**Crop-spraying drone for county plant-protection stations**

**Who and why**
- County stations treat smallholders' orchards and terraces where no tractor can go. They buy by tender, so every figure below is checked at acceptance.
- Volume: 100 a year.

**Spraying**
- Carries 20 L (20 kg) of liquid.
- Outermost nozzles at least 3 m apart, with even cover between them.
- At least 3.5 L/min in all, at 3 bar.

**Flying**
- 7 minutes in the air at full weight, with a fifth of the charge left.
- One failed motor must not bring it down with a full tank.
- Follows a planned line to 10 cm and holds its height over the crop.
- On a lost link it stops spraying and flies home.

**Size and mass**
- At most 30 kg with batteries and an empty tank, 50 kg at take-off.
- At most 4.7 m across the turning blades, for narrow headlands.
- Travels by pickup: no piece over 1.8 m long or 0.9 m wide. Put together in the field without tools.

**Must fit**
- The stations' battery packs, used in pairs: 22.2 V, 22 Ah, 208 × 91 × 66 mm, 2.65 kg each.
- Their filling hose, 32 mm across.
- Standard flat-fan nozzle tips.

**Environment**
- 5 to 40 °C, dust, spray chemicals, washing down with a hose. Electronics stay dry.

**Cost**
- Works cost at most €6,000 without batteries.
- Tooling at most €15,000 in total.

**Maker**
- A small machine builder with turning, milling, sheet metal, welding, printing and assembly. Outside firms supply castings, mouldings, rubber, composites, coatings, circuit boards and catalogue parts.

# The design

**What the numbers ask of the airframe**

At the 50 kg limit the weight is 491 N. I want nearly twice that in thrust for gusts and steering. The worst loads are full thrust, which bends the arms, and a landing on two feet, 245 N each. The spray line needs structure 3 m wide whether or not rotors sit on it.

**Rotors that carry the spray line**

Four large rotors are simplest, but with one dead the opposite one must stop too, and the remaining pair cannot hold the aircraft level. So there are eight. Eight on a ring would need eight long arms and joints to reach 3 m, or a short ring plus a separate boom. I choose a cross of four arms, each with a rotor 875 mm and another 1,750 mm out. The arms are then also the boom.

The 27 inch propellers leave 189 mm between discs on an arm (875 − 686) and measure 4,186 mm across the blade tips.

Each rotor gives 110 N at 5,200 rpm, so 880 N in all, 1.8 times the limit weight. If a tip rotor fails, its inner neighbour runs at 110 N, the opposite tip at 55 N and the opposite inner one stops. Each of the other two arms gives 110 + 82.5 N. Roll and yaw balance, and 550 N remains.

**Motors and current**

The packs go in series, for 44.4 V. Hover takes an estimated 130 A; in parallel it would be 260 A, with leads and plugs to match.

Full thrust draws about 345 A. A board terminal with 25 pins is rated only 240 A, so the two on the distribution board have 36 pins and are rated 350 A. The battery plugs bear 350 A for 10 s, so full thrust is for seconds only: within that time the flight controller brings the draw down to what flight with one motor out needs. With current growing as thrust to the power 1.5, that is about 153 A at 47 kg and nearly 170 A at 50 kg, over the plugs' lasting 150 A. Plugs with a higher lasting rating are needed, and their heating on such a landing is to be tested.

The motors are direct-drive outrunners, 135 rpm/V, or 0.071 N m/A. Hover needs about 1.7 N m (24 A; the winding is rated 28) and full thrust about 3.3 N m (46 A, peak 50). Two 6901 bearings carry each 12 mm shaft. A circlip under the lower one takes the lift.

Speed controllers sit under the tube, in the downwash. In the hub they would heat a closed bay, and each arm's connector would need six phase poles instead of four supply poles.

**Arms that pull out by hand**

A folding hinge is the obvious joint, but 0.1 mm of play across a 50 mm hinge becomes 3 mm at the tip motor. Instead a spigot plugs 88 mm into a root on the hub. The root's mouth is slit, and an 8 mm pin with a hand knob draws it shut, which removes the 0.1 mm sliding play there. The pin also lies in a notch of the spigot, so a slack clamp cannot release the arm. A fixed key keeps the motors upright and lines up a sealed connector that mates as the arm goes home.

Where the spigot enters the tube, full thrust gives 110 × (0.619 + 1.494) = 232 N m. On a 40.9 by 36 mm section that is 87 MPa, against a yield of about 500 MPa for 7075. Fatigue at the sharp corner by the flange is still to be worked out. The spigot is turned and anodised because it slides.

The arm tubes are bought carbon, 45 × 2 mm, 627 g each. The same tube in aluminium weighs about 1.1 kg, nearly 2 kg more per aircraft. At the spigot's outboard end the tube sees 77 MPa. The 18 mm lead holes near the motors raise stress locally and need a load test.

**The hub**

The roots are turned and milled from 50 mm square 7075 bar and held between two 3 mm plates. At their dowels the arm moment is 265 N m, or 5.0 kN in each plate over 53 mm. Carbon plates would save about 0.3 kg. The cost limit decides for laser-cut 7075.

**Legs and tank as one frame**

The legs are 25 mm carbon tubes, 30° from upright, and 850 mm long, which sets the feet 600 mm from the middle. With only two neighbouring arms fitted and the packs out, the empty aircraft weighs about 15.0 kg, 7.1 of it in the arms, and its weight lies 7.1 × 0.81 / 15.0 = 0.38 m out between them. The line from foot to foot passes at 0.42 m, so it stays upright on level ground. On 650 mm legs the line would pass at 0.35 m and the aircraft would tip over. A slope of about 3° uses up the 40 mm in hand, and the pickup's 0.9 m allows hardly any more.

A two-foot landing bends a leg with 245 × 0.389 = 95 N m at its socket, or 158 MPa, ignoring the tank's help. Impact multiplies this, so a drop test must show the margin. The tank's upper sides lie parallel to the legs, so flat saddles join them with two M5 bolts each. A liner in the leg bears the squeeze.

The tank is HDPE and rotationally moulded. Injection or blow moulds would take most of the tooling money at 100 a year. Rotational moulding scatters by about 1%, so the legs slide in their sockets over peelable shims of 0 to 10 mm, and the tray, pump and radar pod have wide holes or slots. The tank holds about 21.5 L to the brim, and its funnel floor falls at 27° or more to the outlet. The packs lie on a tray on top, near the centre line.

**From the sump to five fans**

Liquid runs through a strainer, a diaphragm pump rated 5 L/min at 3 bar, a flow meter and a manifold. Two nozzles hang under each arm of the boom. The gap in the middle is filled by a fifth under the tail arm, so the nozzles stand 875 mm apart over 3.5 m. Five size 02 tips pass 5 × 0.8 = 4.0 L/min at 3 bar. Each lance hangs on a piece of soft hose, which bends if it hits a branch. Anti-drip valves stop the flow at the nozzles.

The lowest 180 mm of the two legs under the boom stand in the 110° fans of the inner nozzles, and the model below still has this. Those two lances must be turned 15° on their hoses, with the fan's inner edge to the rear. The feet are 275 mm further in than the nozzles, so the fans then pass about 70 mm behind them.

**Keeping chemicals out and the line straight**

A vacuum-formed ASA dome on a foam gasket, four bent walls between the roots, tight grommets and a membrane vent close the electronics bay. Vacuum forming needs only a cheap tool. The flight board rides on four gel mounts: 2.4 N/mm under 0.1 kg rings at 25 Hz, well below the rotors' 60 Hz. A positioning aerial with compass stands on a mast, away from the heavy leads, and a radar under the tank reads height.

Every controller has its own fuse. There is no main fuse, since its opening would stop all rotors; the battery plugs are the isolator.

**Assembly and service**

Sockets and collars are bonded to the roots, then the hub is built up. The tank is bolted between loose legs with the aircraft upside down, and only then are the legs pinched. Arms are built on the bench. In the field, opposite arms go in first, then pins, hoses, and packs under straps. Arms also come off in opposite pairs, since the ground is seldom level. The distribution board lifts out through the upper plate once the dome and the flight deck are off.

**Check against the brief**

- *20 L:* met, about 21.5 L by calculation, or 20.9 L from a tank 1% small; confirm with water.
- *Nozzle width:* met, 3.5 m against 3 m. Evenness is to be tested, once the inner fans are turned clear of the legs.
- *Flow:* 4.0 L/min at the tips' rating; hose losses are to be tested.
- *Flight time:* 22 Ah × 0.8 / 130 A = 8.1 minutes by estimate; to be tested.
- *One motor out:* 550 N against 491 N is enough on paper in cool air. At 40 °C the air is about 8% thinner, which leaves some 506 N and little to steer with, so a higher rotor speed or a lower weight must be worked out. Three motors then run at about 98 N, or 41 A against a rated 28 A, so the pilot must land at once. How long the windings bear this is to be calculated, then tested.
- *Line, height and lost link:* to be tested.
- *Mass:* estimated 27 kg empty (packs 5, other bought parts 9, made parts 11, screws, leads and hoses 2) and 47 kg at take-off. The aluminium parts may still add to it, and 3 kg is left to the limit; to be weighed.
- *Span:* met, 4.19 m against 4.7 m.
- *Transport:* met, against 1.8 m and 0.9 m. Arms are 1.63 m long and 0.69 m wide with the blades turned across; the body fits a 0.89 m square with its feet in the corners (0.894 m on the thickest shims), and is 1.08 m high.
- *No tools:* met for assembly. A tight pin may need a 4 mm key to free it.
- *Packs and tips:* met in size. Two 91 mm packs lie in the 183 mm between the tray's pads, and the bayonet caps hold standard 110-02 tips. Whether the stations' packs have matching plugs and can give 345 A (16 C) must be asked of the buyer.
- *Filling hose:* met, with a 40 mm neck for the 32 mm hose. The packs lie close beside it, so filling is done while they are out.
- *Washing, dust and heat:* to be tested.
- *Spray chemicals:* not shown; the stations' agents must be checked against silicone, acetal and ASA.
- *Cost and tooling:* not costed; quotes against €6,000 and €15,000 are needed before release. Aluminium plates, the rotational mould and the formed dome serve it.

design.py (build123d, millimetres) builds the pieces and their assembly, and ends with product, the parts list, where each made piece names the folder of its shop programs. Its other words: bodies: what moves as one, the first standing still; joins: how the copies of a body hold; joints: a tree, each at 0 in the pose drawn; stops: copies that meet at the end of a range; cables: drawn only; order: each copy with the way it comes from, and how far; show: about six seconds of the product at work; carries: the load of its use; yearly: how many are made in a year; spec: the ratings, loads, sizes and flows of such a product; drives: what moves each axis; tools: tool points with their payload; balances: it walks, flies, swims or balances. Part 1 of 4:

FILE: design.py
"""Eight-rotor 20 L crop sprayer: four plug-in arms with two rotors each, a funnel tank between four legs, five drop nozzles."""

import math
from functools import cache

from build123d import *


# ---- Airframe. Heights are counted from the arms' centre line, radii from the middle of the hub.
ARM_Z = 785  # over the floor; on the legs' slope this sets the feet wide enough for any two arms
TIP_R = 1750
INNER_R = TIP_R / 2
LOCK_R = 234
TUBE_D, TUBE_WALL, TUBE_END = 45, 2, 1782
TUBE_PLAY = 0.05  # ground carbon tubes run this much under their clamps' bores
PITCH = {3: 0.5, 4: 0.7, 5: 0.8, 6: 1}
CLEAR = {3: 3.4, 4: 4.5, 5: 5.5}
TAP_DEEP = {3: 8, 4: 9.5, 5: 8.7}
LEAD_IN, EDGE_BREAK = 0.5, 0.3
WASHER = {5: (10, 5.3, 1), 6: (12, 6.4, 1.6)}  # ISO 7089
# Every fixed screw in metal is set with thread locker

# ---- Hub, under the dome
PLATE_R, PLATE_T, PLATE_OPENING = 130, 3, 136
BAY_R, BAY_HOLE, BAY_LEAD_D, BAY_LEAD_Y = 92, 20, 3.5, 4  # three grommets, each tight round two leads, and a vent for the barometer
WALL_R, WALL_T, WALL_TAB = 109, 1, 12  # four walls close the room between the plates from root to root
LEAD_D, LEAD_AT, GLAND_D, GLAND_THREAD_L, GLAND_H = 8, (39, -94), 16, 8, 25  # an M16 gland grips each 6 AWG battery lead in the lower plate
POST_R, POST_W, POST_T, POST_NOSE = 119, 14, 8, 14
GASKET_W, GASKET_T = 3.8, PLATE_T

# ---- Arm root, lock and spigot. x runs outward from the lock pin. The arms plug in, and come off for the road
ROOT_W, ROOT_L, ROOT_EDGE = 50, 148, 1  # square between the plates
ROOT_D, ROOT_SHOULDER_X, ROOT_BLEND = 48, -101, (3, 5)
ROOT_BORE, ROOT_DEEP, ROOT_WAY, MOUTH_D = 43, 92, 42, 46
ROOT_SCREW_X, ROOT_SCREW_Y = (-140, -116), 20
DOWEL_X, DOWEL_D, DOWEL_L, DOWEL_PRESS, DOWEL_PLAY = -128, 5, 10, 0.02, 0.05  # dowels carry the arm's moment into the plates
LOCK_D, LOCK_L, LOCK_LUG, LOCK_LUG_R, LOCK_SEAT_D = 52, 24, (32, 18), 6, 14.5
LOCK_SAW_D, ROOT_SAW_AT = 40, (-11, -39)  # collar and mouth are slit, and the lock pin draws them shut on the spigot
SLIT_END_D, SLIT_END_X = 8, -21  # the root's slit ends in a round hole, so that no crack starts from it
PIN_D, PIN_L, PIN_CLEAR, PIN_Y = 8, 40, 8.2, -24
PIN_HEAD_D, PIN_HEAD_H, PIN_THREAD_L, PIN_NECK, PIN_RELIEF = 13, 5.5, 11, (4.58, 2.6), 2  # ISO 7379 shoulder screw
NOTCH_D, NOTCH_Y = 10, -24.8  # the pin lies in a notch of the spigot, so the arm stays in even if the clamp is slack
KNOB_D, KNOB_H, KNOB_SHANK = 22, 14, (13.5, 2)
BUSH_D, BUSH_H, BUSH_SEAT, BUSH_DEEP, BUSH_CHAMFER = 14, 8, 10, 3, 1
FLANGE_D, FLANGE_L = 49, 10
STUB_L, STUB_PLAY, STUB_NOSE = 88, 0.1, 1  # the spigot's end in the root, two diameters deep
SPIGOT_L, SPIGOT_BORE, SPIGOT_RELIEF, SPIGOT_GLUE = 90, 36, (38, 44), 0.1  # its end in the tube is thinner towards the tip, which eases the bond
KEY_L, KEY_PLAY, KEY_FLARE = 12, 0.1, (6, 2)  # a dowel in a slot keeps the motors upright and lines up the connector
SPIGOT_RIVET_X, RIVET_D, RIVET_HOLE = 60, 3.2, 3.3
CONNECTOR_L, CONNECTOR_NOSE, CONNECTOR_PLAY, CONNECTOR_GAP = (61, 30), (28, 14), (0.2, 0.4), 1  # the root's half, then the arm's; they mate as the arm goes home
CONNECTOR_SCREW_X, CONNECTOR_FEED, CONNECTOR_SIGNAL_Y = (-128, -54), 5.5, 12
SUNK_HEAD_D, SUNK_UNDER = 6.72, 0.45  # ISO 10642 M3; the heads lie under the spigot's skin
FEED_D, PHASE_D, SIGNAL_D, DRAIN_D = 4.5, 3.2, 2.4, 4
PRESS, BUSH_PRESS = 0.03, 0.05

# ---- Motor mount. From here on x and y are counted from the rotor's axis.
MOUNT_L, MOUNT_D, MOUNT_NECK, MOUNT_TOP = 50, 52, 43, 40
STRAP_W, STRAP_GAP_Z = 10, 6
PINCH_HALF, PINCH_Z, PINCH_BOTTOM, SLIT = 9, -30, -35, 3
PINCH_X = (MOUNT_L - STRAP_W) / 2
PILOT_D, PILOT_H, PILOT_DEEP, PILOT_BORE = 38, 11, 11.5, 25  # the motor plugs in from above, and two side screws hold it
MOUNT_WINDOW = 32  # lightens and drains the motor's seat

# ---- Outrunner, 24 slots and 28 poles
MOTOR_D, MOTOR_TOP = 80, 80
BASE_FOOT_D, BASE_D, BASE_TOP, BASE_RIM = 52, 76, 46, 1.5
HUB_D, HUB_SHOULDER_D, HUB_BORE, HUB_TOP = 38, 40, 21, 69.5
BEARING_BORE, BEARING_D, BEARING_W, BEARING_RING = 12, 24, 6, 15.8  # 6901
BEARING_SEAT = BEARING_D - 0.01
BEARING_Z = (41, HUB_TOP - BEARING_W)
STATOR_D, STATOR_Z, STATOR_H, SLOTS, POLES = 70, 50, 19, 24, 28
AIR_GAP, MAGNET_T, MAGNET_H = 0.5, 2.5, 20
YOKE_BORE = STATOR_D + 2 * (AIR_GAP + MAGNET_T)
YOKE_Z = (48.5, 73)
BOND = 0.05  # play of a bonded seat
BELL_SKIRT_Z, BELL_SKIRT_BORE, BELL_CEILING, BELL_FLAT_D = 69.5, 72, 75, 62
BELL_HUB_D, BELL_HUB_Z, BELL_BORE = 31, HUB_TOP + 1, 13
VENTS, VENT_W, BASE_VENT_R, BELL_VENT_R, VENT_ARC = 6, 9, 29, 23, 24
SHAFT_FLANGE_D, SHAFT_FLANGE_T, SHAFT_END, SHAFT_BORE, SHAFT_BORE_L = 17, 2, 38, 8, 32
SHIM_D, SHIM_T = 15, 0.5
CLIP_T, CLIP_GROOVE_D, CLIP_GROOVE_W = 1, 11.5, 1.1  # DIN 471 12 x 1
CLIP_TOP = BEARING_Z[0] - SHIM_T

# ---- Propeller, 27 x 8.8 inch. Blade rows: radius, chord, thickness, pitch angle, rise.
PROP_HUB_D, PROP_HUB_H, PROP_BORE, PROP_PCD = 34, 8, 10, 23
PROP_PLATE_D, PROP_PLATE_T = 32, 2
BLADE = [(11, 22, 6, 0, 0), (24, 25, 6, 4, 0), (45, 36, 6, 13, 1), (75, 51, 6, 19, 2), (120, 60, 5.5, 17, 3),
         (180, 55, 4.5, 11, 4), (240, 45, 3.5, 8, 6), (295, 33, 2.5, 7, 8), (328, 22, 1.8, 6, 10), (343, 9, 1, 6, 11)]

# ---- Speed controller in its cradle under the tube
CRADLE_X, CRADLE_L, CRADLE_T, CRADLE_FLOOR = -110, 124, 1.5, -47
CRADLE_LIP, CRADLE_EAR, CRADLE_EAR_Z = 10, 14, 7
CRADLE_SCREW_X = (CRADLE_L - CRADLE_EAR) / 2
TUBE_NUT_HOLE, TUBE_NUT_GLUE, TUBE_NUT_HEAD, TUBE_NUT_L = 5, 0.1, (8, 0.8), 7  # a flanged M3 bush is bonded in, so that nothing crushes the laminate
CRADLE_W = TUBE_D + 2 * TUBE_NUT_HEAD[1]
CASE_L, CASE_W, CASE_H, CASE_R = 114, 40, 20, 4  # the cradle's ears cover its ends
CASE_POCKET, CASE_POCKET_R, CASE_SCREWS = (98, 33, 17), 4.5, (106, 29)
CASE_FINS, CASE_FIN_GAP, CASE_FIN_DEEP = (9, 12.5, 16), 1.5, 1.5
CASE_GASKET_T, CASE_GAP, CASE_FOOT_D = 1.5, 1, 5  # the case is screwed down on four feet, which leave its closed-cell gasket squeezed by a third
CASE_FEED_X, CASE_FEED_HOLE, CASE_RELIEF = -40, 15, (7, 1.5)  # the reliefs clear the phases' solder joints
CASE_PHASE_Z, WIRE_SEAL_D = 5, 6  # each phase leaves the end wall through its own seal
ESC, ESC_CORNER, ESC_PAD_T, ESC_SCREWS = (96, 31), 3, 0.5, [(-14, 0), (44, 4)]
ESC_FEED, ESC_SIGNAL_X, ESC_PHASE = (-41, 4.2), -35.5, (38.5, 8)  # where the leads are soldered in
FEED_HOLE, PHASE_HOLE = 2.8, 2.3
GROMMET_HOLE, GROMMET_D, GROMMET_SQUEEZE = 18, 24, 0.7  # passes an XT60 plug; its flange is squeezed between tube and case
PHASE_PLUG, PHASE_X, PHASE_PITCH = (18, 20, 10), -36.5, 6  # the motor's keyed plug is tied to the tube's side

# ---- Dome
DOME_R, DOME_RIM, DOME_TOP, DOME_WALL = 139, -41, 88, 1.9
DOME_DRAFT, DOME_CROWN_R, DOME_SHOULDER_R = 3.5, 250, 50
DOME_SCREW_Z, DOME_WASHER_T, DOME_NOTCH, DOME_NOTCH_R = -8, 1, (54, 26), 4

# ---- Legs. Their own z runs up the leg, from where it meets the root's underside.
LEG_D, LEG_WALL, LEG_ANGLE, LEG_R = 25, 1.5, 30, 176
SOCKET_D, SOCKET_END, SOCKET_DEEP, SOCKET_SHOULDER = 31, -70, 60, -20
BAND_D, BAND_L, BAND_PAD, BAND_BLEND = 55, 30, (32, 31), 9  # the socket's band round the root, with a flat pad on top
SOCKET_BACK, SOCKET_WEB = -26, 33
WEB_TAPS = [(-19, -5), (-19, 13)]  # across and down the leg; they hold the flow meter or a hose union
SOCKET_RIB_X, SOCKET_RIB_R, SOCKET_PINCH, SOCKET_SEAT, SOCKET_CBORE = -19, 6, (-18, -62), 5, 8
SOCKET_SLIT, SOCKET_SAW_D, SOCKET_SAW_AT = 2, 40, (-30, -48)
LEG_SHIM_T = 5  # 0 to 10: the legs slide in their sockets to meet a tank that is 1% small or large
LINER_L, LINER_BORE, LINER_GLUE = 80, 16, 0.1  # bonded in each leg, it bears the tank bolts' squeeze
FOOT_D, FOOT_H, FOOT_SOLE, FOOT_EDGE = 32, 22, 6, 7
SADDLE_L, SADDLE_W, SADDLE_H, SADDLE_R = 56, 22, 9, 2
SADDLE_BACK, SADDLE_Z, SADDLE_BOLTS = 17, -191, 32

# ---- Tank: an eight-sided core, grown by its edge radius. Rows: height, reach towards a leg, reach between two legs.
TANK_EDGE, TANK_WALL = 12, 3
TANK_TOP, TANK_GIRDLE, TANK_SUMP = -166, -233, -374
TANK_RIB_Y, TANK_RIB_L, TANK_RIB_W, TANK_RIB_H = 105, 206, 16, 6
NECK_AT, NECK_D, NECK_TOP, NECK_PITCH = (162, 60), 50, -140, 5  # beyond the right leg, with open sky above it
NECK_BORE, NECK_EDGE, NECK_BLEND = 40, 3.5, 5  # moulded with the tank
RIDGE_H, RIDGE_W, RIDGE_TURNS, RIDGE_Z, RIDGE_PLAY = 2, (3, 1.2), 1.5, -14, 0.4  # the neck's 54 x 5 thread
CAP_D, CAP_H, CAP_CROWN = 62, 21, 4
NUT_D, NUT_PITCH, NUT_HEAD_D, NUT_HEAD_T, NUT_L = 8, 1.25, 13, 1, 12  # M5 insert
NUT_POCKET = (6.8, 15, 3)  # the wall closes over a pin of the mould; the insert cuts its thread in that blind pocket and is not moulded in
SUMP_REACH = 10
OUTLET_D, OUTLET_H, OUTLET_FLANGE, OUTLET_HOLE, OUTLET_BORE, OUTLET_FLOOR = 16, 38, (20, 2), 12, 7, 4
TAIL_Z, TAIL_RISE, SUCTION_D = -28, 25, 10  # the hose tail points up the slope, at the strainer
TAIL_SEAT_R, TAIL_L, DRILL_POINT = 4.5, 26, 118
SIN, COS = math.sin(math.radians(LEG_ANGLE)), math.cos(math.radians(LEG_ANGLE))


def beside_leg(z):
    """The core's reach at height z, where the tank's side lies parallel to a leg."""
    return LEG_R - (z + ROOT_W / 2) * SIN / COS - (SADDLE_BACK + NUT_HEAD_T + TANK_EDGE) / COS


TANK_ROWS = [(TANK_TOP - TANK_EDGE, beside_leg(TANK_TOP - TANK_EDGE), 192), (TANK_GIRDLE, beside_leg(TANK_GIRDLE), 220), (TANK_SUMP + TANK_EDGE, SUMP_REACH, SUMP_REACH)]

# ---- Batteries
PACK, PACK_X, PACK_Y = (208, 91, 66), 15, 46
TRAY_L, TRAY_W, TRAY_T, TRAY_SCREW_X = 216, 228, 2, 90
TRAY_HOLE, TRAY_WASHER = 8.5, (15, 5.3, 2)  # wide holes under thick washers meet a tank that is 1% small or large
TRAY_Z = TANK_TOP + TANK_RIB_H + NUT_HEAD_T
LIP_X, LIP_H, LIP_PAD = (-70, 30), 9, (6, 2)  # padded lips hold the packs across the tray
LIP_Y = PACK_Y + PACK[1] / 2 + LIP_PAD[1]
PACK_LEAD_Y, PACK_LIFT = -26, LIP_H + 3
WEBBING_W, WEBBING_T = 25, 1.5
RADIO, RADIO_AT = (76, 32, 20), (92, -131)
PLUG, PLUG_AT, PLUG_PITCH = (28, 16, 32), (136, -108, -103), 20  # both pairs hang on the near side, away from the filler

# ---- Spray system
PORT_D, PORT_PITCH, PORT_CORE, PORT_L = 9.73, 0.907, 8.8, 6  # G1/8
HOSE_D, HOSE_BORE = 8, 6
FITTING_D, FITTING_AXIS, FITTING_REACH, COLLAR_H = 15, 15, 21, 2.5
PUMP_DOWN, PUMP_AXIS, PUMP_FOOT_T, PUMP_SPACER_T, PUMP_SCREW_X, PUMP_PORT_Y = 154, 23, 3, 3, (-62, 40), 34
PUMP_MOTOR, PUMP_HEAD, STRAINER = (42, 50), (40, 30), (22, 38)
SCREW_SLOT = 10  # one screw of the pump and one of the pod stand in a slot, for the tank's scatter
POD_DOWN, POD_ASIDE, POD_TOP, POD_FOOT, POD_WAIST, POD_H, POD_BEVEL = 43, -8, (43, 64), (36, 50), 18, 38, 4
POD_WALL, POD_SCREWS, POD_BOSS, POD_LEAD_D, POD_LEAD_Z = 3, (13, 11.5), (7, 12), 6, -12
RADAR_NOSE, RADAR_FLANGE_T, RADAR_BACK, RADAR_SCREW_Y = (28, 30, 23), 3, (20, 20, 6), 20.5
METER_AT, METER_X, METER_W, METER_H, METER_PORT = (-18, 53), (-34, 13), 26, 24, 23  # it stands square to the left leg; its ports lie along it
HANGER_T, HANGER_BAR, HANGER_FOOT, METER_SCREW_X = 3, 12, 18, (-14, -26)
UNION_X, UNION_AXIS, UNION_EAR = (-5, 37), (12, 8), (10, 3)  # each arm's hose parts at a union that seals itself
MANIFOLD_X, MANIFOLD_D, MANIFOLD_H, MANIFOLD_FLAT, MANIFOLD_PORT_Z, MANIFOLD_SCREW = 50, 44, 22, 20, -12, 15
MANIFOLD_WAYS = (7, 6)
BRACKET_T, BRACKET_Z, BRACKET_TOP, BRACKET_REACH = 2.5, -41.5, -25.5, 14
HEAD_D, HEAD_RIM, HEAD_H, HEAD_NOSE, HEAD_FLAT, HEAD_PORT_Z, HEAD_SCREW = 40, 20, 34, 15, 17, -11, 11
HEAD_SCREW_DEEP, WAY_D = 11.5, 5
STEM_D, STEM_BORE, STEM_HEX, STEM_THREAD_L, STEM_PITCH = 8, 4, 11, 17, 1
STEM_RELIEF, RING_SEAT, RING = (6.6, 2), (9, 2.1), (6.5, 1.5)  # the O-ring lies in the thread's relief, squeezed by 20%
NOZZLE_SEAL, NOZZLE_PORT_L = (10, 5, 2.5), 13  # squeezed by 20% when the lance's shoulder seats
FLEX_D, FLEX_Z, BARB_L, BARB_D = 13, (-121, -222), 20, 8.6
LANCE_D, LANCE_END, LANCE_THREAD, LANCE_PITCH, LANCE_THREAD_L = (13, 16), -288, 12, 1.5, 11
VALVE_Z, NOZZLE_Z = -17, -36  # under the lance's end
TIES = (325, 620, 1020, 1245, 1500)

# ---- Electronics under the dome
VOLTS, HOVER_AMPS, PEAK_AMPS = 44.4, 130, 345
BOARD_T = 1.6
PDB_W, PDB_Z, PDB_HOLE, PDB_CORNER, BRANCH_AT = 112, -10, 40, 20, (46, 27)  # the board lifts out through the upper plate
XT60, XT60_X, XT60_Y, XT60_PITCH, XT60_HOLE = (12, 15.5, 8), 38, 11, 7.2, 4.5
TERMINAL_AT, TERMINAL, TERMINAL_PINS, TERMINAL_PITCH, TERMINAL_HOLE = (28.5, -28.5), (16, 16, 10), 6, 2.54, 1.5
LUG_W, LUG_T, LUG_END, LUG_TUBE, LUG_BARREL = 12, 2, 24, 7.5, 11  # ring terminal 16 mm2, M6
SENSOR, SENSOR_X, SENSOR_WINDOW, SENSOR_SCREW_Y = (12, 22, 42), 37, 13, 7
DAMPER_R, DAMPER_D, DAMPER_H = 82, 12, 12  # gel, 0.6 N/mm each: the deck's 0.1 kg rings at 25 Hz, under the rotors' 60 Hz
DECK_W, DECK_T, DECK_ARM = 76, 3, 12
FC_W, FC_HOLE, FC_LIFT = 66, 28.5, 5
FC_PORTS, GH = (-20, -10, 0, 10, 20), (7, 8.25, 4.25)
COVER_WALL, COVER_H, COVER_GAP = 2, 17, 1
MODULE, MODULE_R = (42, 26, 13), 98

# ---- Mast
MAST_R, MAST_D, MAST_TOP = 192, 6, 291
MAST_FLANGE, MAST_BOSS, MAST_DEEP, MAST_SCREW_Y, MAST_TAP_DEEP = (BAND_L, 3), (14, 23), 18, 11.5, 6.5
AERIAL_D, AERIAL_H, AERIAL_DEEP = 32, 20, 10

UP, DOWN = (Align.CENTER, Align.CENTER, Align.MIN), (Align.CENTER, Align.CENTER, Align.MAX)
ALONG_X, FLIP = Rot(0, 90, 0), Rot(180, 0, 0)
TO_FRONT, TO_BACK = Rot(90, 0, 0), Rot(-90, 0, 0)  # turn +z to -y and to +y
QUARTERS = [Rot(0, 0, 90 * k) for k in range(4)]
DIAGONALS = [Rot(0, 0, 45 + 90 * k) for k in range(4)]


def grid(x, y):
    """The corners of a rectangle x by y."""
    return [(i * x / 2, j * y / 2) for i in (-1, 1) for j in (-1, 1)]


def ring(radius, count, start=0):
    return [(radius * math.cos(a), radius * math.sin(a)) for a in (math.radians(start + 360 * k / count) for k in range(count))]


def half_section(*points):
    """A sketch through (radius, z) points, to be revolved about z."""
    with BuildSketch(Plane.XZ) as section:
        Polygon(*points, align=None)
    return section.sketch


def bore(d, depth):
    Cylinder(d / 2, depth, align=DOWN, mode=Mode.SUBTRACT)


def tapped(d, deep=None):
    """A blind thread, with its core hole drilled two pitches deeper."""
    deep = deep or TAP_DEEP[d]
    bore(d, deep)
    bore(d - PITCH[d], deep + 2 * PITCH[d])


def lead_in(d, size=LEAD_IN):
    Cone(d / 2, d / 2 + size, size, align=DOWN, mode=Mode.SUBTRACT)


def vents(radius):
    with BuildSketch() as slots:
        for k in range(VENTS):
            with BuildLine(mode=Mode.PRIVATE) as line:
                CenterArc((0, 0), radius, 360 * k / VENTS - VENT_ARC / 2, VENT_ARC)
            SlotArc(line.edge(), VENT_W)
    return slots.sketch


def facet(column, turn, down):
    """A place on the tank's funnel, so far down from the girdle: z points out of the face, x down the slope."""
    girdle, sump = TANK_ROWS[1:]
    slope = Vector(sump[column] - girdle[column], 0, sump[0] - girdle[0]).normalized()
    out = Vector(-slope.Z, 0, slope.X)
    return Rot(0, 0, turn) * Location(Plane(Vector(girdle[column], 0, girdle[0]) + slope * down + out * TANK_EDGE, slope, out))


LEG = Pos(LEG_R, 0, -ROOT_W / 2) * Rot(0, -LEG_ANGLE, 0)
LEG_TOP = SOCKET_END + SOCKET_DEEP - LEG_SHIM_T
LEG_END = FOOT_SOLE - FOOT_EDGE - (ARM_Z - ROOT_W / 2 - FOOT_EDGE - (FOOT_D / 2 - FOOT_EDGE) * SIN) / COS
PUMP_FACE, POD_FACE = facet(1, 180, PUMP_DOWN), facet(2, -45, POD_DOWN) * Pos(0, POD_ASIDE, 0)
POD = Pos((POD_FACE * Pos(0, 0, NUT_HEAD_T)).position) * Rot(0, 0, -45)
POD_FLOOR = POD.inverse() * POD_FACE * Pos(0, 0, NUT_HEAD_T)
LEG_NUTS = [q * LEG * Pos(-SADDLE_BACK - NUT_HEAD_T, 0, SADDLE_Z + s * SADDLE_BOLTS / 2) * ALONG_X for q in QUARTERS for s in (-1, 1)]
TRAY_NUTS = [Pos(PACK_X + x, y, TANK_TOP + TANK_RIB_H) for x, y in grid(2 * TRAY_SCREW_X, 2 * TANK_RIB_Y)]
PUMP_NUTS = [PUMP_FACE * Pos(x, 0, 0) for x in PUMP_SCREW_X]
POD_NUTS = [POD_FACE * Pos(POD_SCREWS[0], s * POD_SCREWS[1], 0) for s in (-1, 1)]
TANK_NUTS = LEG_NUTS + TRAY_NUTS + PUMP_NUTS + POD_NUTS
DOME_SCREW = Pos(DOME_R - (DOME_SCREW_Z - DOME_RIM) * math.tan(math.radians(DOME_DRAFT)), 0, DOME_SCREW_Z) * Rot(0, 90 - DOME_DRAFT, 0)
ROOT_SCREWS = [(x, s * ROOT_SCREW_Y) for x in ROOT_SCREW_X for s in (-1, 1)]
PLATE_SCREWS = [q * Pos(LOCK_R + x, y) for q in QUARTERS for x, y in ROOT_SCREWS]
ROOT_DOWELS = [(DOWEL_X, s * ROOT_SCREW_Y) for s in (-1, 1)]
PLATE_DOWELS = [tuple((q * Pos(LOCK_R + x, y)).position)[:2] for q in QUARTERS for x, y in ROOT_DOWELS]
MANIFOLD_SCREWS = [(0, s * MANIFOLD_SCREW) for s in (-1, 1)]


# ======== Hub ========


def plate_blank():
    with BuildSketch() as blank:
        Circle(PLATE_R)
        with Locations(*PLATE_SCREWS):
            Circle(CLEAR[5] / 2, mode=Mode.SUBTRACT)
        with Locations(*PLATE_DOWELS):
            Circle((DOWEL_D + DOWEL_PLAY) / 2, mode=Mode.SUBTRACT)  # reamed
        with Locations(*ring(POST_R, 4, 45)):
            Circle(CLEAR[4] / 2, mode=Mode.SUBTRACT)
    return blank.sketch


@cache
def make_upper_plate():
    with BuildPart() as plate:
        extrude(plate_blank(), PLATE_T)
        with BuildSketch() as opening:
            RegularPolygon(PLATE_OPENING / 2, 8, major_radius=False, rotation=22.5)
            fillet(opening.vertices(), 12)
        extrude(amount=PLATE_T, mode=Mode.SUBTRACT)
        with Locations(*ring(DAMPER_R, 4, 45)):
            Hole(3 / 2)  # tapped M3
    return plate.part


LOWER_PLATE_TAPS = [(MANIFOLD_X + x, y) for x, y in MANIFOLD_SCREWS]
*PLATE_WAYS, VENT_WAY = ring(BAY_R, 4, 225)
LEAD_WAYS, TERMINALS = ([(s * x, y) for s in (-1, 1)] for x, y in (LEAD_AT, TERMINAL_AT))  # plus, then minus
LUGS = [Pos(at) * Rot(0, 0, math.degrees(math.atan2(way[1] - at[1], way[0] - at[0]))) for at, way in zip(TERMINALS, LEAD_WAYS)]
SENSOR_AT = LUGS[0] * Pos(SENSOR_X, 0)
SENSOR_SCREWS = [SENSOR_AT * Pos(0, s * SENSOR_SCREW_Y) for s in (-1, 1)]


@cache
def make_lower_plate():
    with BuildPart() as plate:
        extrude(plate_blank(), PLATE_T)
        with Locations(*PLATE_WAYS, VENT_WAY):
            Hole(BAY_HOLE / 2)
        with Locations(*LEAD_WAYS):
            Hole(GLAND_D / 2 + 0.2)
        with Locations(*grid(2 * PDB_HOLE, 2 * PDB_HOLE), *SENSOR_SCREWS):
            Hole(CLEAR[3] / 2)
        with Locations(*LOWER_PLATE_TAPS):
            Hole(3 / 2)  # tapped M3
    return plate.part


WALL_BEND = 135
WALL_SETBACK = 2 * WALL_T * math.tan(math.radians(WALL_BEND / 2))
WALL_CORNER = WALL_R - ROOT_W / 2 * math.sqrt(2)  # where the wall's face would meet a root's side


@cache
def make_bay_wall():
    """It stands across a diagonal, with a tab bent back along each root."""
    run, t = (WALL_SETBACK + WALL_TAB) / math.sqrt(2), WALL_T
    side = [(WALL_R, WALL_CORNER), (WALL_R - run, WALL_CORNER - run), (WALL_R - run + t / math.sqrt(2), WALL_CORNER - run - t / math.sqrt(2)), (WALL_R - t, WALL_CORNER - WALL_SETBACK / 2)]
    with BuildPart() as wall:
        with BuildSketch() as section:
            Polygon(*side, *[(x, -y) for x, y in side[::-1]], align=None)
            fillet(section.vertices().group_by(Axis.X)[-2], t)
            fillet(section.vertices().group_by(Axis.X)[-1], 2 * t)
        extrude(amount=ROOT_W / 2, both=True)
    return wall.part


POST_FACE = Pos(-POST_R, 0, 0) * DOME_SCREW * Pos(0, 0, -DOME_WALL - 0.03)
POST_TAPS = [Pos(0, 0, ROOT_W / 2), FLIP * Pos(0, 0, ROOT_W / 2), POST_FACE]


def post_outline():
    nose = [(POST_FACE * Pos(s * POST_NOSE / 2, 0, 0)).position for s in (1, -1)]
    x, z = POST_W / 2, ROOT_W / 2
    with BuildSketch() as outline:
        Polygon((-x, -z), (x, -z), (nose[0].X, nose[0].Z), (nose[1].X, nose[1].Z), (x, z), (-x, z), align=None)
    return outline.sketch


@cache
def make_dome_post():
    with BuildPart() as post:
        extrude(Plane.XZ * post_outline(), POST_T / 2, both=True)
        with Locations(*POST_TAPS):
            tapped(4)
    return post.part


@cache
def dome_body(inset):
    """The dome as a solid, set in by inset, and running on below its rim."""
    lean, crown_r = math.radians(DOME_DRAFT), DOME_CROWN_R - inset
    with BuildPart() as body:
        with BuildSketch(Plane.XZ) as section:
            rim, low = DOME_R - inset / math.cos(lean), 10
            Polygon((0, DOME_RIM - low), (rim + low * math.tan(lean), DOME_RIM - low), (rim - (DOME_TOP + 1 - DOME_RIM) * math.tan(lean), DOME_TOP + 1), (0, DOME_TOP + 1), align=None)
            with Locations((0, DOME_TOP - DOME_CROWN_R)):
                Circle(crown_r, mode=Mode.INTERSECT)
            fillet(section.vertices().sort_by(Axis.Y)[-2], DOME_SHOULDER_R - inset)
        revolve(axis=Axis.Z)
    return body.part


def dome_notch():
    """The opening for an arm root, running on below the rim."""
    width, top = DOME_NOTCH
    with BuildSketch() as notch, Locations((0, top)):
        RectangleRounded(width, top - DOME_RIM + 3 * DOME_NOTCH_R, DOME_NOTCH_R, align=(Align.CENTER, Align.MAX))
    return notch.sketch


@cache
def make_dome():
    with BuildPart() as dome:
        add(dome_body(0))
        add(dome_body(DOME_WALL), mode=Mode.SUBTRACT)
        split(bisect_by=Plane.XY.offset(DOME_RIM))
        for across in (Plane.YZ, Plane.XZ):
            extrude(across * dome_notch(), 2 * DOME_R, both=True, mode=Mode.SUBTRACT)
        with Locations(*(q * DOME_SCREW * Pos(0, 0, 1) for q in DIAGONALS)):
            bore(CLEAR[4], 5)
    return dome.part


@cache
def make_dome_gasket():
    with BuildPart() as gasket:
        with BuildSketch():
            Circle(PLATE_R + GASKET_W)
            Circle(PLATE_R, mode=Mode.SUBTRACT)
        extrude(amount=GASKET_T)
    return gasket.part


# ======== Plug-in joint ========

MOUTH_X, KEY_X, DOWEL_DEEP = LOCK_L / 2, MAST_R - LOCK_R, DOWEL_L - PLATE_T + 0.5
MOUTH_R, BARREL_R = (MOUTH_D - BOND) / 2, (ROOT_D - BOND) / 2
ROOT_SIDE = [(MOUTH_R - EDGE_BREAK, MOUTH_X), (MOUTH_R, MOUTH_X - EDGE_BREAK), (MOUTH_R, -MOUTH_X), (BARREL_R - EDGE_BREAK, -MOUTH_X), (BARREL_R, -MOUTH_X - EDGE_BREAK),
             (BARREL_R, ROOT_SHOULDER_X + ROOT_BLEND[1]), (BARREL_R + ROOT_BLEND[0], ROOT_SHOULDER_X)]
ROOT_SIDE_SCREWS = [Pos(CONNECTOR_SCREW_X[0], 0, 0) * side * Pos(0, 0, ROOT_W / 2) for side in (TO_FRONT, TO_BACK)]
SLIT_END = Pos(SLIT_END_X, 0, 0) * TO_FRONT * Pos(0, 0, ROOT_D / 2)


def pin_notch():
    with Locations((0, NOTCH_Y)):
        Cylinder(NOTCH_D / 2, ROOT_W, mode=Mode.SUBTRACT)


@cache
def make_arm_root():
    half = ROOT_W / 2
    with BuildPart() as root:
        with BuildSketch(Plane.YZ.offset(-ROOT_L)):
            RectangleRounded(ROOT_W, ROOT_W, ROOT_EDGE)
        extrude(amount=ROOT_L + MOUTH_X)
        revolve(ALONG_X * half_section((0, MOUTH_X), *ROOT_SIDE, (ROOT_W, ROOT_SHOULDER_X), (ROOT_W, -ROOT_L), (0, -ROOT_L)), Axis.X, mode=Mode.INTERSECT)
        with Locations(Pos(MOUTH_X, 0, 0) * ALONG_X):
            bore(ROOT_WAY, ROOT_L + MOUTH_X)
            bore(ROOT_BORE, ROOT_DEEP)
            lead_in(ROOT_BORE)
        with Locations(Pos(-ROOT_L, 0, 0) * ALONG_X * FLIP):
            lead_in(ROOT_WAY)
        pin_notch()
        with Locations(SLIT_END):
            bore(SLIT_END_D, half)
        with BuildSketch():
            SlotCenterPoint((MOUTH_X, ROOT_SAW_AT[1]), ROOT_SAW_AT, LOCK_SAW_D)
        extrude(amount=SLIT / 2, both=True, mode=Mode.SUBTRACT)
        with Locations((KEY_X, 0, half)):
            bore(DOWEL_D + DOWEL_PLAY, half)
        with Locations(*ROOT_SIDE_SCREWS):
            bore(CLEAR[3], half)
        with Locations(*(side * Pos(x, y, half) for side in (Pos(), FLIP) for x, y in ROOT_SCREWS)):
            tapped(5)
        with Locations(*(side * Pos(x, y, half) for side in (Pos(), FLIP) for x, y in ROOT_DOWELS)):
            bore(DOWEL_D - DOWEL_PRESS, DOWEL_DEEP)
            bore(DOWEL_D - 0.2, DOWEL_DEEP + 0.6)
    return root.part


def collar_outline():
    """The collar as seen along the arm."""
    with BuildSketch() as outline:
        Circle(LOCK_D / 2)
        Rectangle(LOCK_LUG[0], 2 * LOCK_LUG[1], align=(Align.MAX, Align.CENTER))
        fillet(outline.vertices().group_by(Axis.X)[1], LOCK_LUG_R)
    return outline.sketch


def collar_plan():
    """The collar as seen from above."""
    with BuildSketch() as plan:
        with Locations((0, -LOCK_LUG[0])):
            Rectangle(LOCK_L, 2 * LOCK_D, align=(Align.CENTER, Align.MIN))
        fillet(plan.vertices().group_by(Axis.Y)[0], LOCK_LUG_R)
    return plan.sketch


LOCK_SEATS = [Pos(0, PIN_Y) * side * Pos(0, 0, LOCK_LUG[1]) for side in (Pos(), FLIP)]


@cache
def make_lock_collar():
    with BuildPart() as collar:
        extrude(Plane.YZ * collar_outline(), LOCK_L / 2, both=True)
        extrude(collar_plan(), LOCK_D, both=True, mode=Mode.INTERSECT)
        with Locations(*(ALONG_X * side * Pos(0, 0, LOCK_L / 2) for side in (Pos(), FLIP))):
            bore(MOUTH_D, LOCK_L)
            lead_in(MOUTH_D)
        with Locations(*LOCK_SEATS):
            Cylinder(LOCK_SEAT_D / 2, LOCK_D, align=UP, mode=Mode.SUBTRACT)
            bore(PIN_CLEAR, LOCK_LUG[1])
        with Locations(LOCK_SEATS[1]):
            bore(BUSH_SEAT, BUSH_DEEP)
        Box(2 * LOCK_L, LOCK_D, SLIT, align=(Align.CENTER, Align.MAX, Align.CENTER), mode=Mode.SUBTRACT)
    return collar.part


STUB_R, STUB_END = (ROOT_BORE - STUB_PLAY) / 2, MOUTH_X - STUB_L
TUBE_X, SPIGOT_R = MOUTH_X + FLANGE_L, (TUBE_D - 2 * TUBE_WALL - SPIGOT_GLUE) / 2
SPIGOT_END = TUBE_X + SPIGOT_L
STUB_SIDE = [(STUB_R - STUB_NOSE, STUB_END), (STUB_R, STUB_END + STUB_NOSE), (STUB_R, MOUTH_X), (FLANGE_D / 2 - LEAD_IN, MOUTH_X), (FLANGE_D / 2, MOUTH_X + LEAD_IN)]
SPIGOT_SIDE = [(SPIGOT_R - LEAD_IN, SPIGOT_END), (SPIGOT_R, SPIGOT_END - LEAD_IN), (SPIGOT_R, TUBE_X), (FLANGE_D / 2 - LEAD_IN, TUBE_X), (FLANGE_D / 2, TUBE_X - LEAD_IN)]
SPIGOT_SCREWS = [Pos(CONNECTOR_SCREW_X[1], 0, 0) * side * Pos(0, 0, STUB_R - SUNK_UNDER) for side in (TO_FRONT, TO_BACK)]


def key_slot():
    """Its flared mouth finds the key; it runs on past the spigot's end."""
    width, (length, flare) = DOWEL_D + KEY_PLAY, KEY_FLARE
    with BuildSketch() as slot:
        SlotCenterPoint(((STUB_END + KEY_X + 1) / 2, 0), (KEY_X + 1, 0), width)
        side = [(STUB_END + length, width / 2), (STUB_END - length, width / 2 + 2 * flare)]
        Polygon(*side, *[(x, -y) for x, y in side[::-1]], align=None)
    return slot.sketch


@cache
def make_arm_spigot():
    with BuildPart() as spigot:
        revolve(ALONG_X * half_section((SPIGOT_BORE / 2, STUB_END), *STUB_SIDE, *SPIGOT_SIDE[::-1], (SPIGOT_BORE / 2, SPIGOT_END)), Axis.X)
        with Locations(Pos(SPIGOT_END, 0, 0) * ALONG_X):
            bore(*SPIGOT_RELIEF)
        with Locations(Pos(STUB_END, 0, 0) * ALONG_X * FLIP):
            lead_in(SPIGOT_BORE)
        pin_notch()
        extrude(key_slot(), ROOT_W, mode=Mode.SUBTRACT)
        with Locations(*(at * Pos(0, 0, SUNK_UNDER) for at in SPIGOT_SCREWS)):
            bore(CLEAR[3], STUB_R)
            lead_in(CLEAR[3], (SUNK_HEAD_D - CLEAR[3]) / 2 + SUNK_UNDER)
        with Locations(Pos(SPIGOT_RIVET_X, 0, 0) * TO_FRONT):
            Hole(RIVET_HOLE / 2)
    return spigot.part


KNOB_FLOOR, SHANK_R = KNOB_H - PIN_HEAD_H, KNOB_SHANK[0] / 2  # the pin's shoulder stays 1.5 clear of the bush, so the knob squeezes the collar
KNOB_SIDE = [(SHANK_R - EDGE_BREAK, 0), (SHANK_R, EDGE_BREAK), (SHANK_R, KNOB_SHANK[1]), (KNOB_D / 2, KNOB_SHANK[1] + KNOB_D / 2 - SHANK_R)]


@cache
def make_lock_knob():
    with BuildPart() as knob:
        revolve(half_section((0, 0), *KNOB_SIDE, (KNOB_D / 2, KNOB_H - LEAD_IN), (KNOB_D / 2 - LEAD_IN, KNOB_H), (0, KNOB_H)), Axis.Z)  # knurled
        Hole(PIN_CLEAR / 2)
        with Locations((0, 0, KNOB_H)):
            bore(PIN_HEAD_D + BOND, PIN_HEAD_H)
    return knob.part


@cache
def make_lock_bush():
    with BuildPart() as bush:
        Cylinder(BUSH_D / 2, BUSH_H, align=DOWN)
        chamfer(bush.faces().sort_by(Axis.Z)[0].edges(), BUSH_CHAMFER)
        Cylinder((BUSH_SEAT + BUSH_PRESS) / 2, BUSH_DEEP, align=UP)
        chamfer(bush.faces().sort_by(Axis.Z)[-1].edges(), EDGE_BREAK)
        Hole(6 / 2)  # tapped M6
    return bush.part


# ======== Rotor drive ========


def mount_outline():
    with BuildSketch() as outline:
        Circle(MOUNT_D / 2)
        Rectangle(MOUNT_NECK, MOUNT_TOP, align=(Align.CENTER, Align.MIN))
        Rectangle(2 * PINCH_HALF, -PINCH_BOTTOM, align=(Align.CENTER, Align.MAX))
        levels = outline.vertices().group_by(Axis.Y)
        fillet(levels[0] + levels[1], 1)
        fillet(outline.vertices().group_by(Axis.Y)[-2], 6)
        fillet(outline.vertices().group_by(Axis.Y)[-1], 1)
    return outline.sketch


PINCH_SCREWS = [Pos(x, -PINCH_HALF, PINCH_Z) * TO_FRONT for x in (-PINCH_X, PINCH_X)]
LOCATING_SCREW = Pos(PINCH_X, -MOUNT_D / 2, 0) * TO_FRONT
MOTOR_SCREWS = [Pos(0, 0, MOUNT_TOP - PILOT_H / 2) * side * Pos(0, 0, MOUNT_NECK / 2) for side in (TO_FRONT, TO_BACK)]


@cache
def make_motor_mount():
    with BuildPart() as mount:
        extrude(Plane.YZ * mount_outline(), MOUNT_L / 2, both=True)
        with Locations(ALONG_X):
            Hole(TUBE_D / 2)
        chamfer(mount.faces().sort_by(Axis.X)[0].inner_wires()[0].edges(), LEAD_IN)
        with Locations((0, 0, STRAP_GAP_Z)):  # leaves two straps round the tube
            Box(MOUNT_L - 2 * STRAP_W, 2 * MOUNT_D, MOUNT_D, align=DOWN, mode=Mode.SUBTRACT)
        Box(2 * MOUNT_L, SLIT, MOUNT_D, align=DOWN, mode=Mode.SUBTRACT)
        with Locations((0, 0, MOUNT_TOP)):
            bore(PILOT_D, PILOT_DEEP)
            bore(MOUNT_WINDOW, MOUNT_TOP)
        with Locations(*MOTOR_SCREWS):
            bore(CLEAR[4], MOUNT_NECK / 2)
        with Locations(*PINCH_SCREWS):
            bore(CLEAR[4], PINCH_HALF)
            bore(4, 2 * PINCH_HALF)  # tapped M4
        with Locations(LOCATING_SCREW):
            bore(3, 6)  # tapped M3 for the screw that keeps the motor upright
    return mount.part


BASE_END = MOUNT_TOP - PILOT_H
BASE_UNDERSIDE = [(PILOT_D / 2 - BOND / 2 - LEAD_IN, BASE_END), (PILOT_D / 2 - BOND / 2, BASE_END + LEAD_IN), (PILOT_D / 2 - BOND / 2, MOUNT_TOP),
                  (BASE_FOOT_D / 2, MOUNT_TOP), (BASE_D / 2, BASE_TOP - BASE_RIM)]
BASE_UPPER_SIDE = [(HUB_D / 2 - BOND / 2 - LEAD_IN, HUB_TOP), (HUB_D / 2 - BOND / 2, HUB_TOP - LEAD_IN), (HUB_D / 2 - BOND / 2, STATOR_Z),
                   (HUB_SHOULDER_D / 2, STATOR_Z), (HUB_SHOULDER_D / 2, BASE_TOP), (BASE_D / 2, BASE_TOP)]
BASE_UPPER_SEAT = [(BEARING_SEAT / 2 + EDGE_BREAK, HUB_TOP), (BEARING_SEAT / 2, HUB_TOP - EDGE_BREAK), (BEARING_SEAT / 2, BEARING_Z[1]), (HUB_BORE / 2, BEARING_Z[1])]
BASE_LOWER_SEAT = [(PILOT_BORE / 2 + EDGE_BREAK, BASE_END), (PILOT_BORE / 2, BASE_END + EDGE_BREAK), (PILOT_BORE / 2, MOUNT_TOP - 1), (BEARING_SEAT / 2, MOUNT_TOP),
                   (BEARING_SEAT / 2, BEARING_Z[0] + BEARING_W), (HUB_BORE / 2, BEARING_Z[0] + BEARING_W)]


@cache
def make_motor_base():
    with BuildPart() as base:
        revolve(half_section(*BASE_UNDERSIDE, *BASE_UPPER_SIDE[::-1], *BASE_UPPER_SEAT, *BASE_LOWER_SEAT[::-1]), Axis.Z)
        extrude(vents(BASE_VENT_R), BASE_TOP, mode=Mode.SUBTRACT)
        with Locations(*MOTOR_SCREWS):
            bore(4, MOUNT_NECK / 2)  # tapped M4
    return base.part


BELL_CROWN = [(BELL_FLAT_D / 2, MOTOR_TOP), (MOTOR_D / 2, BELL_CEILING), (MOTOR_D / 2, YOKE_Z[1])]
BELL_SKIRT = [((YOKE_BORE - BOND) / 2 - LEAD_IN, BELL_SKIRT_Z), ((YOKE_BORE - BOND) / 2, BELL_SKIRT_Z + LEAD_IN), ((YOKE_BORE - BOND) / 2, YOKE_Z[1])]
BELL_INSIDE = [(BELL_BORE / 2, HUB_TOP), (BEARING_RING / 2, HUB_TOP), (BEARING_RING / 2, BELL_HUB_Z), (BELL_HUB_D / 2, BELL_HUB_Z), (BELL_HUB_D / 2, BELL_CEILING),
               (BELL_SKIRT_BORE / 2, BELL_CEILING), (BELL_SKIRT_BORE / 2, BELL_SKIRT_Z)]
BELL_SEAT = [(SHAFT_FLANGE_D / 2 + 0.5, MOTOR_TOP), (SHAFT_FLANGE_D / 2 + 0.5, MOTOR_TOP - SHAFT_FLANGE_T), (BELL_BORE / 2 + EDGE_BREAK, MOTOR_TOP - SHAFT_FLANGE_T), (BELL_BORE / 2, MOTOR_TOP - SHAFT_FLANGE_T - EDGE_BREAK)]
PROP_SCREWS = ring(PROP_PCD / 2, 4, 45)


@cache
def make_motor_bell():
    with BuildPart() as bell:
        revolve(half_section(*BELL_INSIDE, *BELL_SKIRT, *BELL_CROWN[::-1], *BELL_SEAT), Axis.Z)
        extrude(vents(BELL_VENT_R), MOTOR_TOP, mode=Mode.SUBTRACT)
        with Locations(*PROP_SCREWS):
            Hole(3 / 2)  # tapped M3
    return bell.part


@cache
def make_flux_ring():
    with BuildPart() as yoke:
        with BuildSketch(Plane.XY.offset(YOKE_Z[0])):
            Circle(MOTOR_D / 2)
            Circle(YOKE_BORE / 2, mode=Mode.SUBTRACT)
        extrude(amount=YOKE_Z[1] - YOKE_Z[0])
        chamfer(yoke.edges().filter_by(GeomType.CIRCLE), EDGE_BREAK)
    return yoke.part


SHAFT_TOP = MOTOR_TOP + PROP_HUB_H - 1
SHAFT_STEM = [(BEARING_BORE / 2 - EDGE_BREAK, SHAFT_END), (BEARING_BORE / 2, SHAFT_END + EDGE_BREAK), (BEARING_BORE / 2, BELL_HUB_Z - LEAD_IN), ((BELL_BORE + PRESS) / 2, BELL_HUB_Z + LEAD_IN),
              ((BELL_BORE + PRESS) / 2, MOTOR_TOP - SHAFT_FLANGE_T), (SHAFT_FLANGE_D / 2, MOTOR_TOP - SHAFT_FLANGE_T), (SHAFT_FLANGE_D / 2, MOTOR_TOP)]
SHAFT_SPIGOT = [((PROP_BORE - BOND) / 2 - LEAD_IN, SHAFT_TOP), ((PROP_BORE - BOND) / 2, SHAFT_TOP - LEAD_IN), ((PROP_BORE - BOND) / 2, MOTOR_TOP)]


@cache
def make_motor_shaft():
    with BuildPart() as shaft:
        revolve(half_section((0, SHAFT_END), *SHAFT_STEM, *SHAFT_SPIGOT[::-1], (0, SHAFT_TOP)), Axis.Z)
        with BuildSketch(Plane.XY.offset(CLIP_TOP - CLIP_T)):
            Circle(BEARING_BORE)
            Circle(CLIP_GROOVE_D / 2, mode=Mode.SUBTRACT)
        extrude(amount=CLIP_GROOVE_W, mode=Mode.SUBTRACT)
        with Locations(Pos(0, 0, SHAFT_END) * FLIP):
            bore(SHAFT_BORE, SHAFT_BORE_L)
    return shaft.part


@cache
def make_propeller_plate():
    with BuildPart() as plate:
        Cylinder(PROP_PLATE_D / 2, PROP_PLATE_T, align=UP)
        with Locations(*PROP_SCREWS):
            Hole(CLEAR[3] / 2)
    return plate.part


def channel_section(width, height, t):
    """A U bent from sheet of thickness t, standing on its outer floor, width inside."""
    with BuildSketch() as section:
        with Locations((0, height)):
            RectangleRounded(width + 2 * t, 2 * height, 2 * t)
            RectangleRounded(width, 2 * (height - t), t, mode=Mode.SUBTRACT)
        Rectangle(2 * width, height, align=(Align.CENTER, Align.MIN), mode=Mode.INTERSECT)
    return section.sketch


def cradle_side():
    """The cradle's side, from the underside of its floor: a low lip and an ear at each end."""
    high = CRADLE_EAR_Z - CRADLE_FLOOR
    with BuildSketch() as side:
        Rectangle(CRADLE_L, high, align=(Align.CENTER, Align.MIN))
        with Locations((0, CRADLE_LIP)):
            Rectangle(CRADLE_L - 2 * CRADLE_EAR, high, align=(Align.CENTER, Align.MIN), mode=Mode.SUBTRACT)
        fillet(side.vertices().group_by(Axis.Y)[-1] + side.vertices().group_by(Axis.Y)[1], 4)
        with Locations(*((s * CRADLE_SCREW_X, -CRADLE_FLOOR) for s in (-1, 1))):
            Circle(CLEAR[3] / 2, mode=Mode.SUBTRACT)
    return side.sketch


@cache
def make_controller_cradle():
    with BuildPart() as cradle:
        extrude(Plane.YZ * channel_section(CRADLE_W, CRADLE_EAR_Z - CRADLE_FLOOR, CRADLE_T), CRADLE_L / 2, both=True)
        extrude(Plane.XZ * cradle_side(), TUBE_D, both=True, mode=Mode.INTERSECT)
        with Locations(*grid(*CASE_SCREWS)):
            Hole(CLEAR[3] / 2)
    return cradle.part


ROOF_TAPS = [(x, -y) for x, y in ESC_SCREWS]  # the board hangs upside down
PHASE_YS = [k * ESC_PHASE[1] for k in (-1, 0, 1)]
PHASE_WAYS = [Pos(CASE_L / 2, y, CASE_PHASE_Z) * ALONG_X for y in PHASE_YS]
CASE_END_WALL = (CASE_L - CASE_POCKET[0]) / 2

PHASE_JOINTS = [(ESC_PHASE[0], y) for y in PHASE_YS]


@cache
def make_controller_case():
    with BuildPart() as case:
        with BuildSketch():
            RectangleRounded(CASE_L, CASE_W, CASE_R)
        extrude(amount=CASE_H)
        with Locations(*grid(*CASE_SCREWS)):
            Cylinder(CASE_FOOT_D / 2, CASE_GAP, align=DOWN)
        with BuildSketch():
            RectangleRounded(*CASE_POCKET[:2], CASE_POCKET_R)
        extrude(amount=CASE_POCKET[2], mode=Mode.SUBTRACT)
        with Locations(*((0, s * CASE_W / 2, z) for s in (-1, 1) for z in CASE_FINS)):
            Box(2 * CASE_L, 2 * CASE_FIN_DEEP, CASE_FIN_GAP, align=UP, mode=Mode.SUBTRACT)
        with Locations(*(Pos(x, y, CASE_POCKET[2]) * FLIP for x, y in PHASE_JOINTS)):
            bore(*CASE_RELIEF)
        with Locations((CASE_FEED_X, 0)):
            Hole(CASE_FEED_HOLE / 2)
        with Locations(*PHASE_WAYS):
            bore(WIRE_SEAL_D, CASE_END_WALL + 1)
        with Locations(*(Pos(x, y, -CASE_GAP) * FLIP for x, y in grid(*CASE_SCREWS))):
            tapped(3)
        with Locations(*ROOF_TAPS):
            Hole(3 / 2)  # tapped M3
    return case.part


@cache
def make_case_gasket():
    with BuildPart() as gasket:
        with BuildSketch():
            RectangleRounded(CASE_L, CASE_W, CASE_R)
            RectangleRounded(*CASE_POCKET[:2], CASE_POCKET_R, mode=Mode.SUBTRACT)
            with Locations(*grid(*CASE_SCREWS)):
                Circle(CASE_FOOT_D / 2, mode=Mode.SUBTRACT)
        extrude(amount=CASE_GASKET_T)
    return gasket.part


def controller_outline():
    with BuildSketch() as outline:
        Rectangle(*ESC)
        chamfer(outline.vertices(), ESC_CORNER)
        with Locations(*ESC_SCREWS):
            Circle(3.2 / 2, mode=Mode.SUBTRACT)
    return outline.sketch


@cache
def make_controller_board():
    with BuildPart() as board:
        extrude(controller_outline(), BOARD_T)
        with Locations(*((ESC_FEED[0], s * ESC_FEED[1]) for s in (-1, 1))):
            Hole(FEED_HOLE / 2)
        with Locations(*PHASE_JOINTS):
            Hole(PHASE_HOLE / 2)
    return board.part


@cache
def make_thermal_pad():
    with BuildPart() as pad:
        extrude(controller_outline(), ESC_PAD_T)
        with Locations((ESC_FEED[0], 0)):  # open to the edge, round the supply and signal joints
            Box(CASE_FEED_HOLE, CASE_FEED_HOLE, 2 * ESC_PAD_T, mode=Mode.SUBTRACT)
        with Locations(*PHASE_JOINTS):
            Hole(WIRE_SEAL_D / 2 - 0.5)
    return pad.part


# ======== Legs and tank ========

BAND = LEG.inverse() * Pos(MAST_R, 0, 0)  # the band's middle, on the root's axis
PAD = BAND * Pos(0, 0, BAND_PAD[1])
WEB = Pos(0, SOCKET_WEB / 2, 0) * TO_BACK  # the web's side: x runs across the leg, y down it
MAST_SCREWS = [(0, s * MAST_SCREW_Y) for s in (-1, 1)]


def band_outline(web):
    """The band as seen along the arm, with its pad, and so much of the web under it."""
    with BuildSketch() as outline:
        Circle(BAND_D / 2)
        Rectangle(*BAND_PAD, align=(Align.CENTER, Align.MIN))
        Rectangle(SOCKET_WEB, web, align=(Align.CENTER, Align.MAX))
        fillet(outline.vertices().filter_by(lambda v: -BAND_D / 2 < v.Y < BAND_D / 2 and abs(v.Y) > 1), BAND_BLEND)
    return outline.sketch


def sleeve_outline():
    """The sleeve with its pinch rib: two arcs and their tangents."""
    big = SOCKET_D / 2
    turn = math.acos((big - SOCKET_RIB_R) / -SOCKET_RIB_X)
    x, y = -math.cos(turn), math.sin(turn)
    with BuildSketch() as outline:
        with BuildLine():
            sleeve = ThreePointArc((big * x, -big * y), (big, 0), (big * x, big * y))
            rib = ThreePointArc((SOCKET_RIB_X + SOCKET_RIB_R * x, SOCKET_RIB_R * y), (SOCKET_RIB_X - SOCKET_RIB_R, 0), (SOCKET_RIB_X + SOCKET_RIB_R * x, -SOCKET_RIB_R * y))
            Line(sleeve @ 1, rib @ 0)
            Line(rib @ 1, sleeve @ 0)
        make_face()
    return outline.sketch


@cache
def make_leg_socket():
    with BuildPart() as socket:
        extrude(BAND * (Plane.YZ * band_outline(BAND_D)), BAND_L / 2, both=True)
        with Locations(BAND * Pos(BAND_L / 2, 0, 0)):
            Box(3 * BAND_L, SOCKET_WEB, 2 * BAND_D, align=(Align.MAX, Align.CENTER, Align.MAX))
        split(bisect_by=Plane.XY.offset(SOCKET_SHOULDER))
        split(bisect_by=Plane.YZ.offset(SOCKET_BACK))
        with Locations(BAND * Pos(BAND_L / 2, 0, 0) * ALONG_X):
            bore(ROOT_D, 3 * BAND_L)
            lead_in(ROOT_D)
        extrude(Plane.XY.offset(SOCKET_END) * sleeve_outline(), SOCKET_SHOULDER - SOCKET_END, dir=(0, 0, 1))
        with Locations(Pos(0, 0, SOCKET_END) * FLIP):
            bore(LEG_D, SOCKET_DEEP)
            lead_in(LEG_D)
        with BuildSketch(Plane.XZ):
            with Locations((SOCKET_SAW_AT[0], SOCKET_SAW_AT[1] - SOCKET_SAW_D / 2)):
                SlotCenterToCenter(SOCKET_SAW_D, SOCKET_SAW_D, rotation=90)
        extrude(amount=SOCKET_SLIT / 2, both=True, mode=Mode.SUBTRACT)
        with Locations(Pos(SOCKET_PINCH[0], -SOCKET_SEAT, SOCKET_PINCH[1]) * TO_FRONT):
            Cylinder(SOCKET_CBORE / 2, SOCKET_D, align=UP, mode=Mode.SUBTRACT)
            bore(CLEAR[4], SOCKET_SEAT)
            bore(4, SOCKET_D)  # tapped M4
        with Locations(PAD):
            bore(DOWEL_D - DOWEL_PRESS, KEY_L)
            with Locations(*MAST_SCREWS):
                tapped(3, MAST_TAP_DEEP)
        with Locations(WEB), Locations(*WEB_TAPS):
            tapped(3)
    return socket.part


@cache
def make_tank_saddle():
    with BuildPart() as saddle:
        with BuildSketch():
            RectangleRounded(SADDLE_L, SADDLE_W, SADDLE_R)
        extrude(amount=SADDLE_H)
        with Locations(Pos(0, 0, SADDLE_BACK) * ALONG_X):
            Cylinder(LEG_D / 2, 2 * SADDLE_L, mode=Mode.SUBTRACT)
        with Locations((-SADDLE_BOLTS / 2, 0), (SADDLE_BOLTS / 2, 0)):
            Hole(CLEAR[5] / 2)
    return saddle.part


LINER_D = LEG_D - 2 * LEG_WALL - LINER_GLUE
LINER_BOLTS = [Pos(0, 0, s * SADDLE_BOLTS / 2) * ALONG_X for s in (-1, 1)]


@cache
def make_leg_liner():
    with BuildPart() as liner:
        Cylinder(LINER_D / 2, LINER_L)
        chamfer(liner.edges().filter_by(GeomType.CIRCLE), LEAD_IN)
        Hole(LINER_BORE / 2)
        with Locations(*LINER_BOLTS):
            Hole(CLEAR[5] / 2)
    return liner.part


NECK_H = NECK_TOP - TANK_TOP


def thread_ridge(wall, rise, z):
    """A coarse moulded thread that stands out by rise from a wall of that radius, and starts at height z."""
    foot, (wide, narrow) = wall - math.copysign(0.3, rise), RIDGE_W
    with BuildPart(mode=Mode.PRIVATE) as ridge:
        with BuildLine() as path:
            Helix(NECK_PITCH, RIDGE_TURNS * NECK_PITCH, wall, center=(0, 0, z))
        sweep(half_section((foot, z - wide / 2), (wall + rise, z - narrow / 2), (wall + rise, z + narrow / 2), (foot, z + wide / 2)), path.line, is_frenet=True)
    return ridge.part


@cache
def tank_body(inset):
    """The tank as a solid, set in by inset, with its ribs and its filler neck."""
    edge = TANK_EDGE - inset
    corners = [(q * Pos(reach, s * (between * math.sqrt(2) - reach), z)).position for z, reach, between in TANK_ROWS for q in QUARTERS for s in (-1, 1)]
    with BuildPart(mode=Mode.PRIVATE) as rib:
        Box(TANK_RIB_L + 2 * edge, TANK_RIB_W + 2 * edge, 40, align=DOWN)
        fillet(rib.edges(), edge)
    with BuildPart() as body:
        ConvexPolyhedron(corners)
        offset(amount=edge, kind=Kind.ARC)
        with Locations(*((PACK_X, y, TANK_TOP + TANK_RIB_H - inset) for y in (-TANK_RIB_Y, 0, TANK_RIB_Y))):
            add(rib.part)
        with Locations((*NECK_AT, NECK_TOP - inset)):
            Cylinder(NECK_D / 2 - inset, NECK_H + TANK_WALL, align=DOWN)
        for z, r in ((NECK_TOP, NECK_EDGE - inset), (TANK_TOP, NECK_BLEND + inset)):
            fillet(body.edges().filter_by(GeomType.CIRCLE).filter_by(lambda e: (e.arc_center - Vector(*NECK_AT, z - inset)).length < 0.1), r)
        if not inset:
            with Locations((*NECK_AT, NECK_TOP)):
                add(thread_ridge(NECK_D / 2, RIDGE_H, RIDGE_Z))
    return body.part


def pocket_pin(grown=0):
    """A round-nosed pin of the mould, or the wall that has grown over it."""
    d, deep, nose = NUT_POCKET
    with BuildPart(mode=Mode.PRIVATE) as pin:
        with Locations((0, 0, -grown / 2)):
            Cylinder(d / 2 + grown, deep + grown / 2, align=DOWN)
        fillet(pin.faces().sort_by(Axis.Z)[0].edges(), nose + grown)
    return pin.part


@cache
def make_tank():
    with BuildPart() as tank:
        add(tank_body(0))
        add(tank_body(TANK_WALL), mode=Mode.SUBTRACT)
        with Locations((*NECK_AT, NECK_TOP)):
            bore(NECK_BORE, 2 * TANK_WALL)
        with Locations(*TANK_NUTS):
            add(pocket_pin(TANK_WALL))
            add(pocket_pin(), mode=Mode.SUBTRACT)
        with Locations(Pos(0, 0, TANK_SUMP) * FLIP):
            bore(OUTLET_HOLE, 2 * TANK_WALL)
    return tank.part


OUTLET_BODY = [(OUTLET_D / 2 - 2, -OUTLET_H), (OUTLET_D / 2, 2 - OUTLET_H), (OUTLET_D / 2, -OUTLET_FLANGE[1]), (OUTLET_FLANGE[0] / 2, -OUTLET_FLANGE[1]), (OUTLET_FLANGE[0] / 2, 0)]
TAIL_SEAT = Pos(0, 0, TAIL_Z) * Rot(0, TAIL_RISE - 90, 0) * Pos(0, 0, TAIL_SEAT_R)
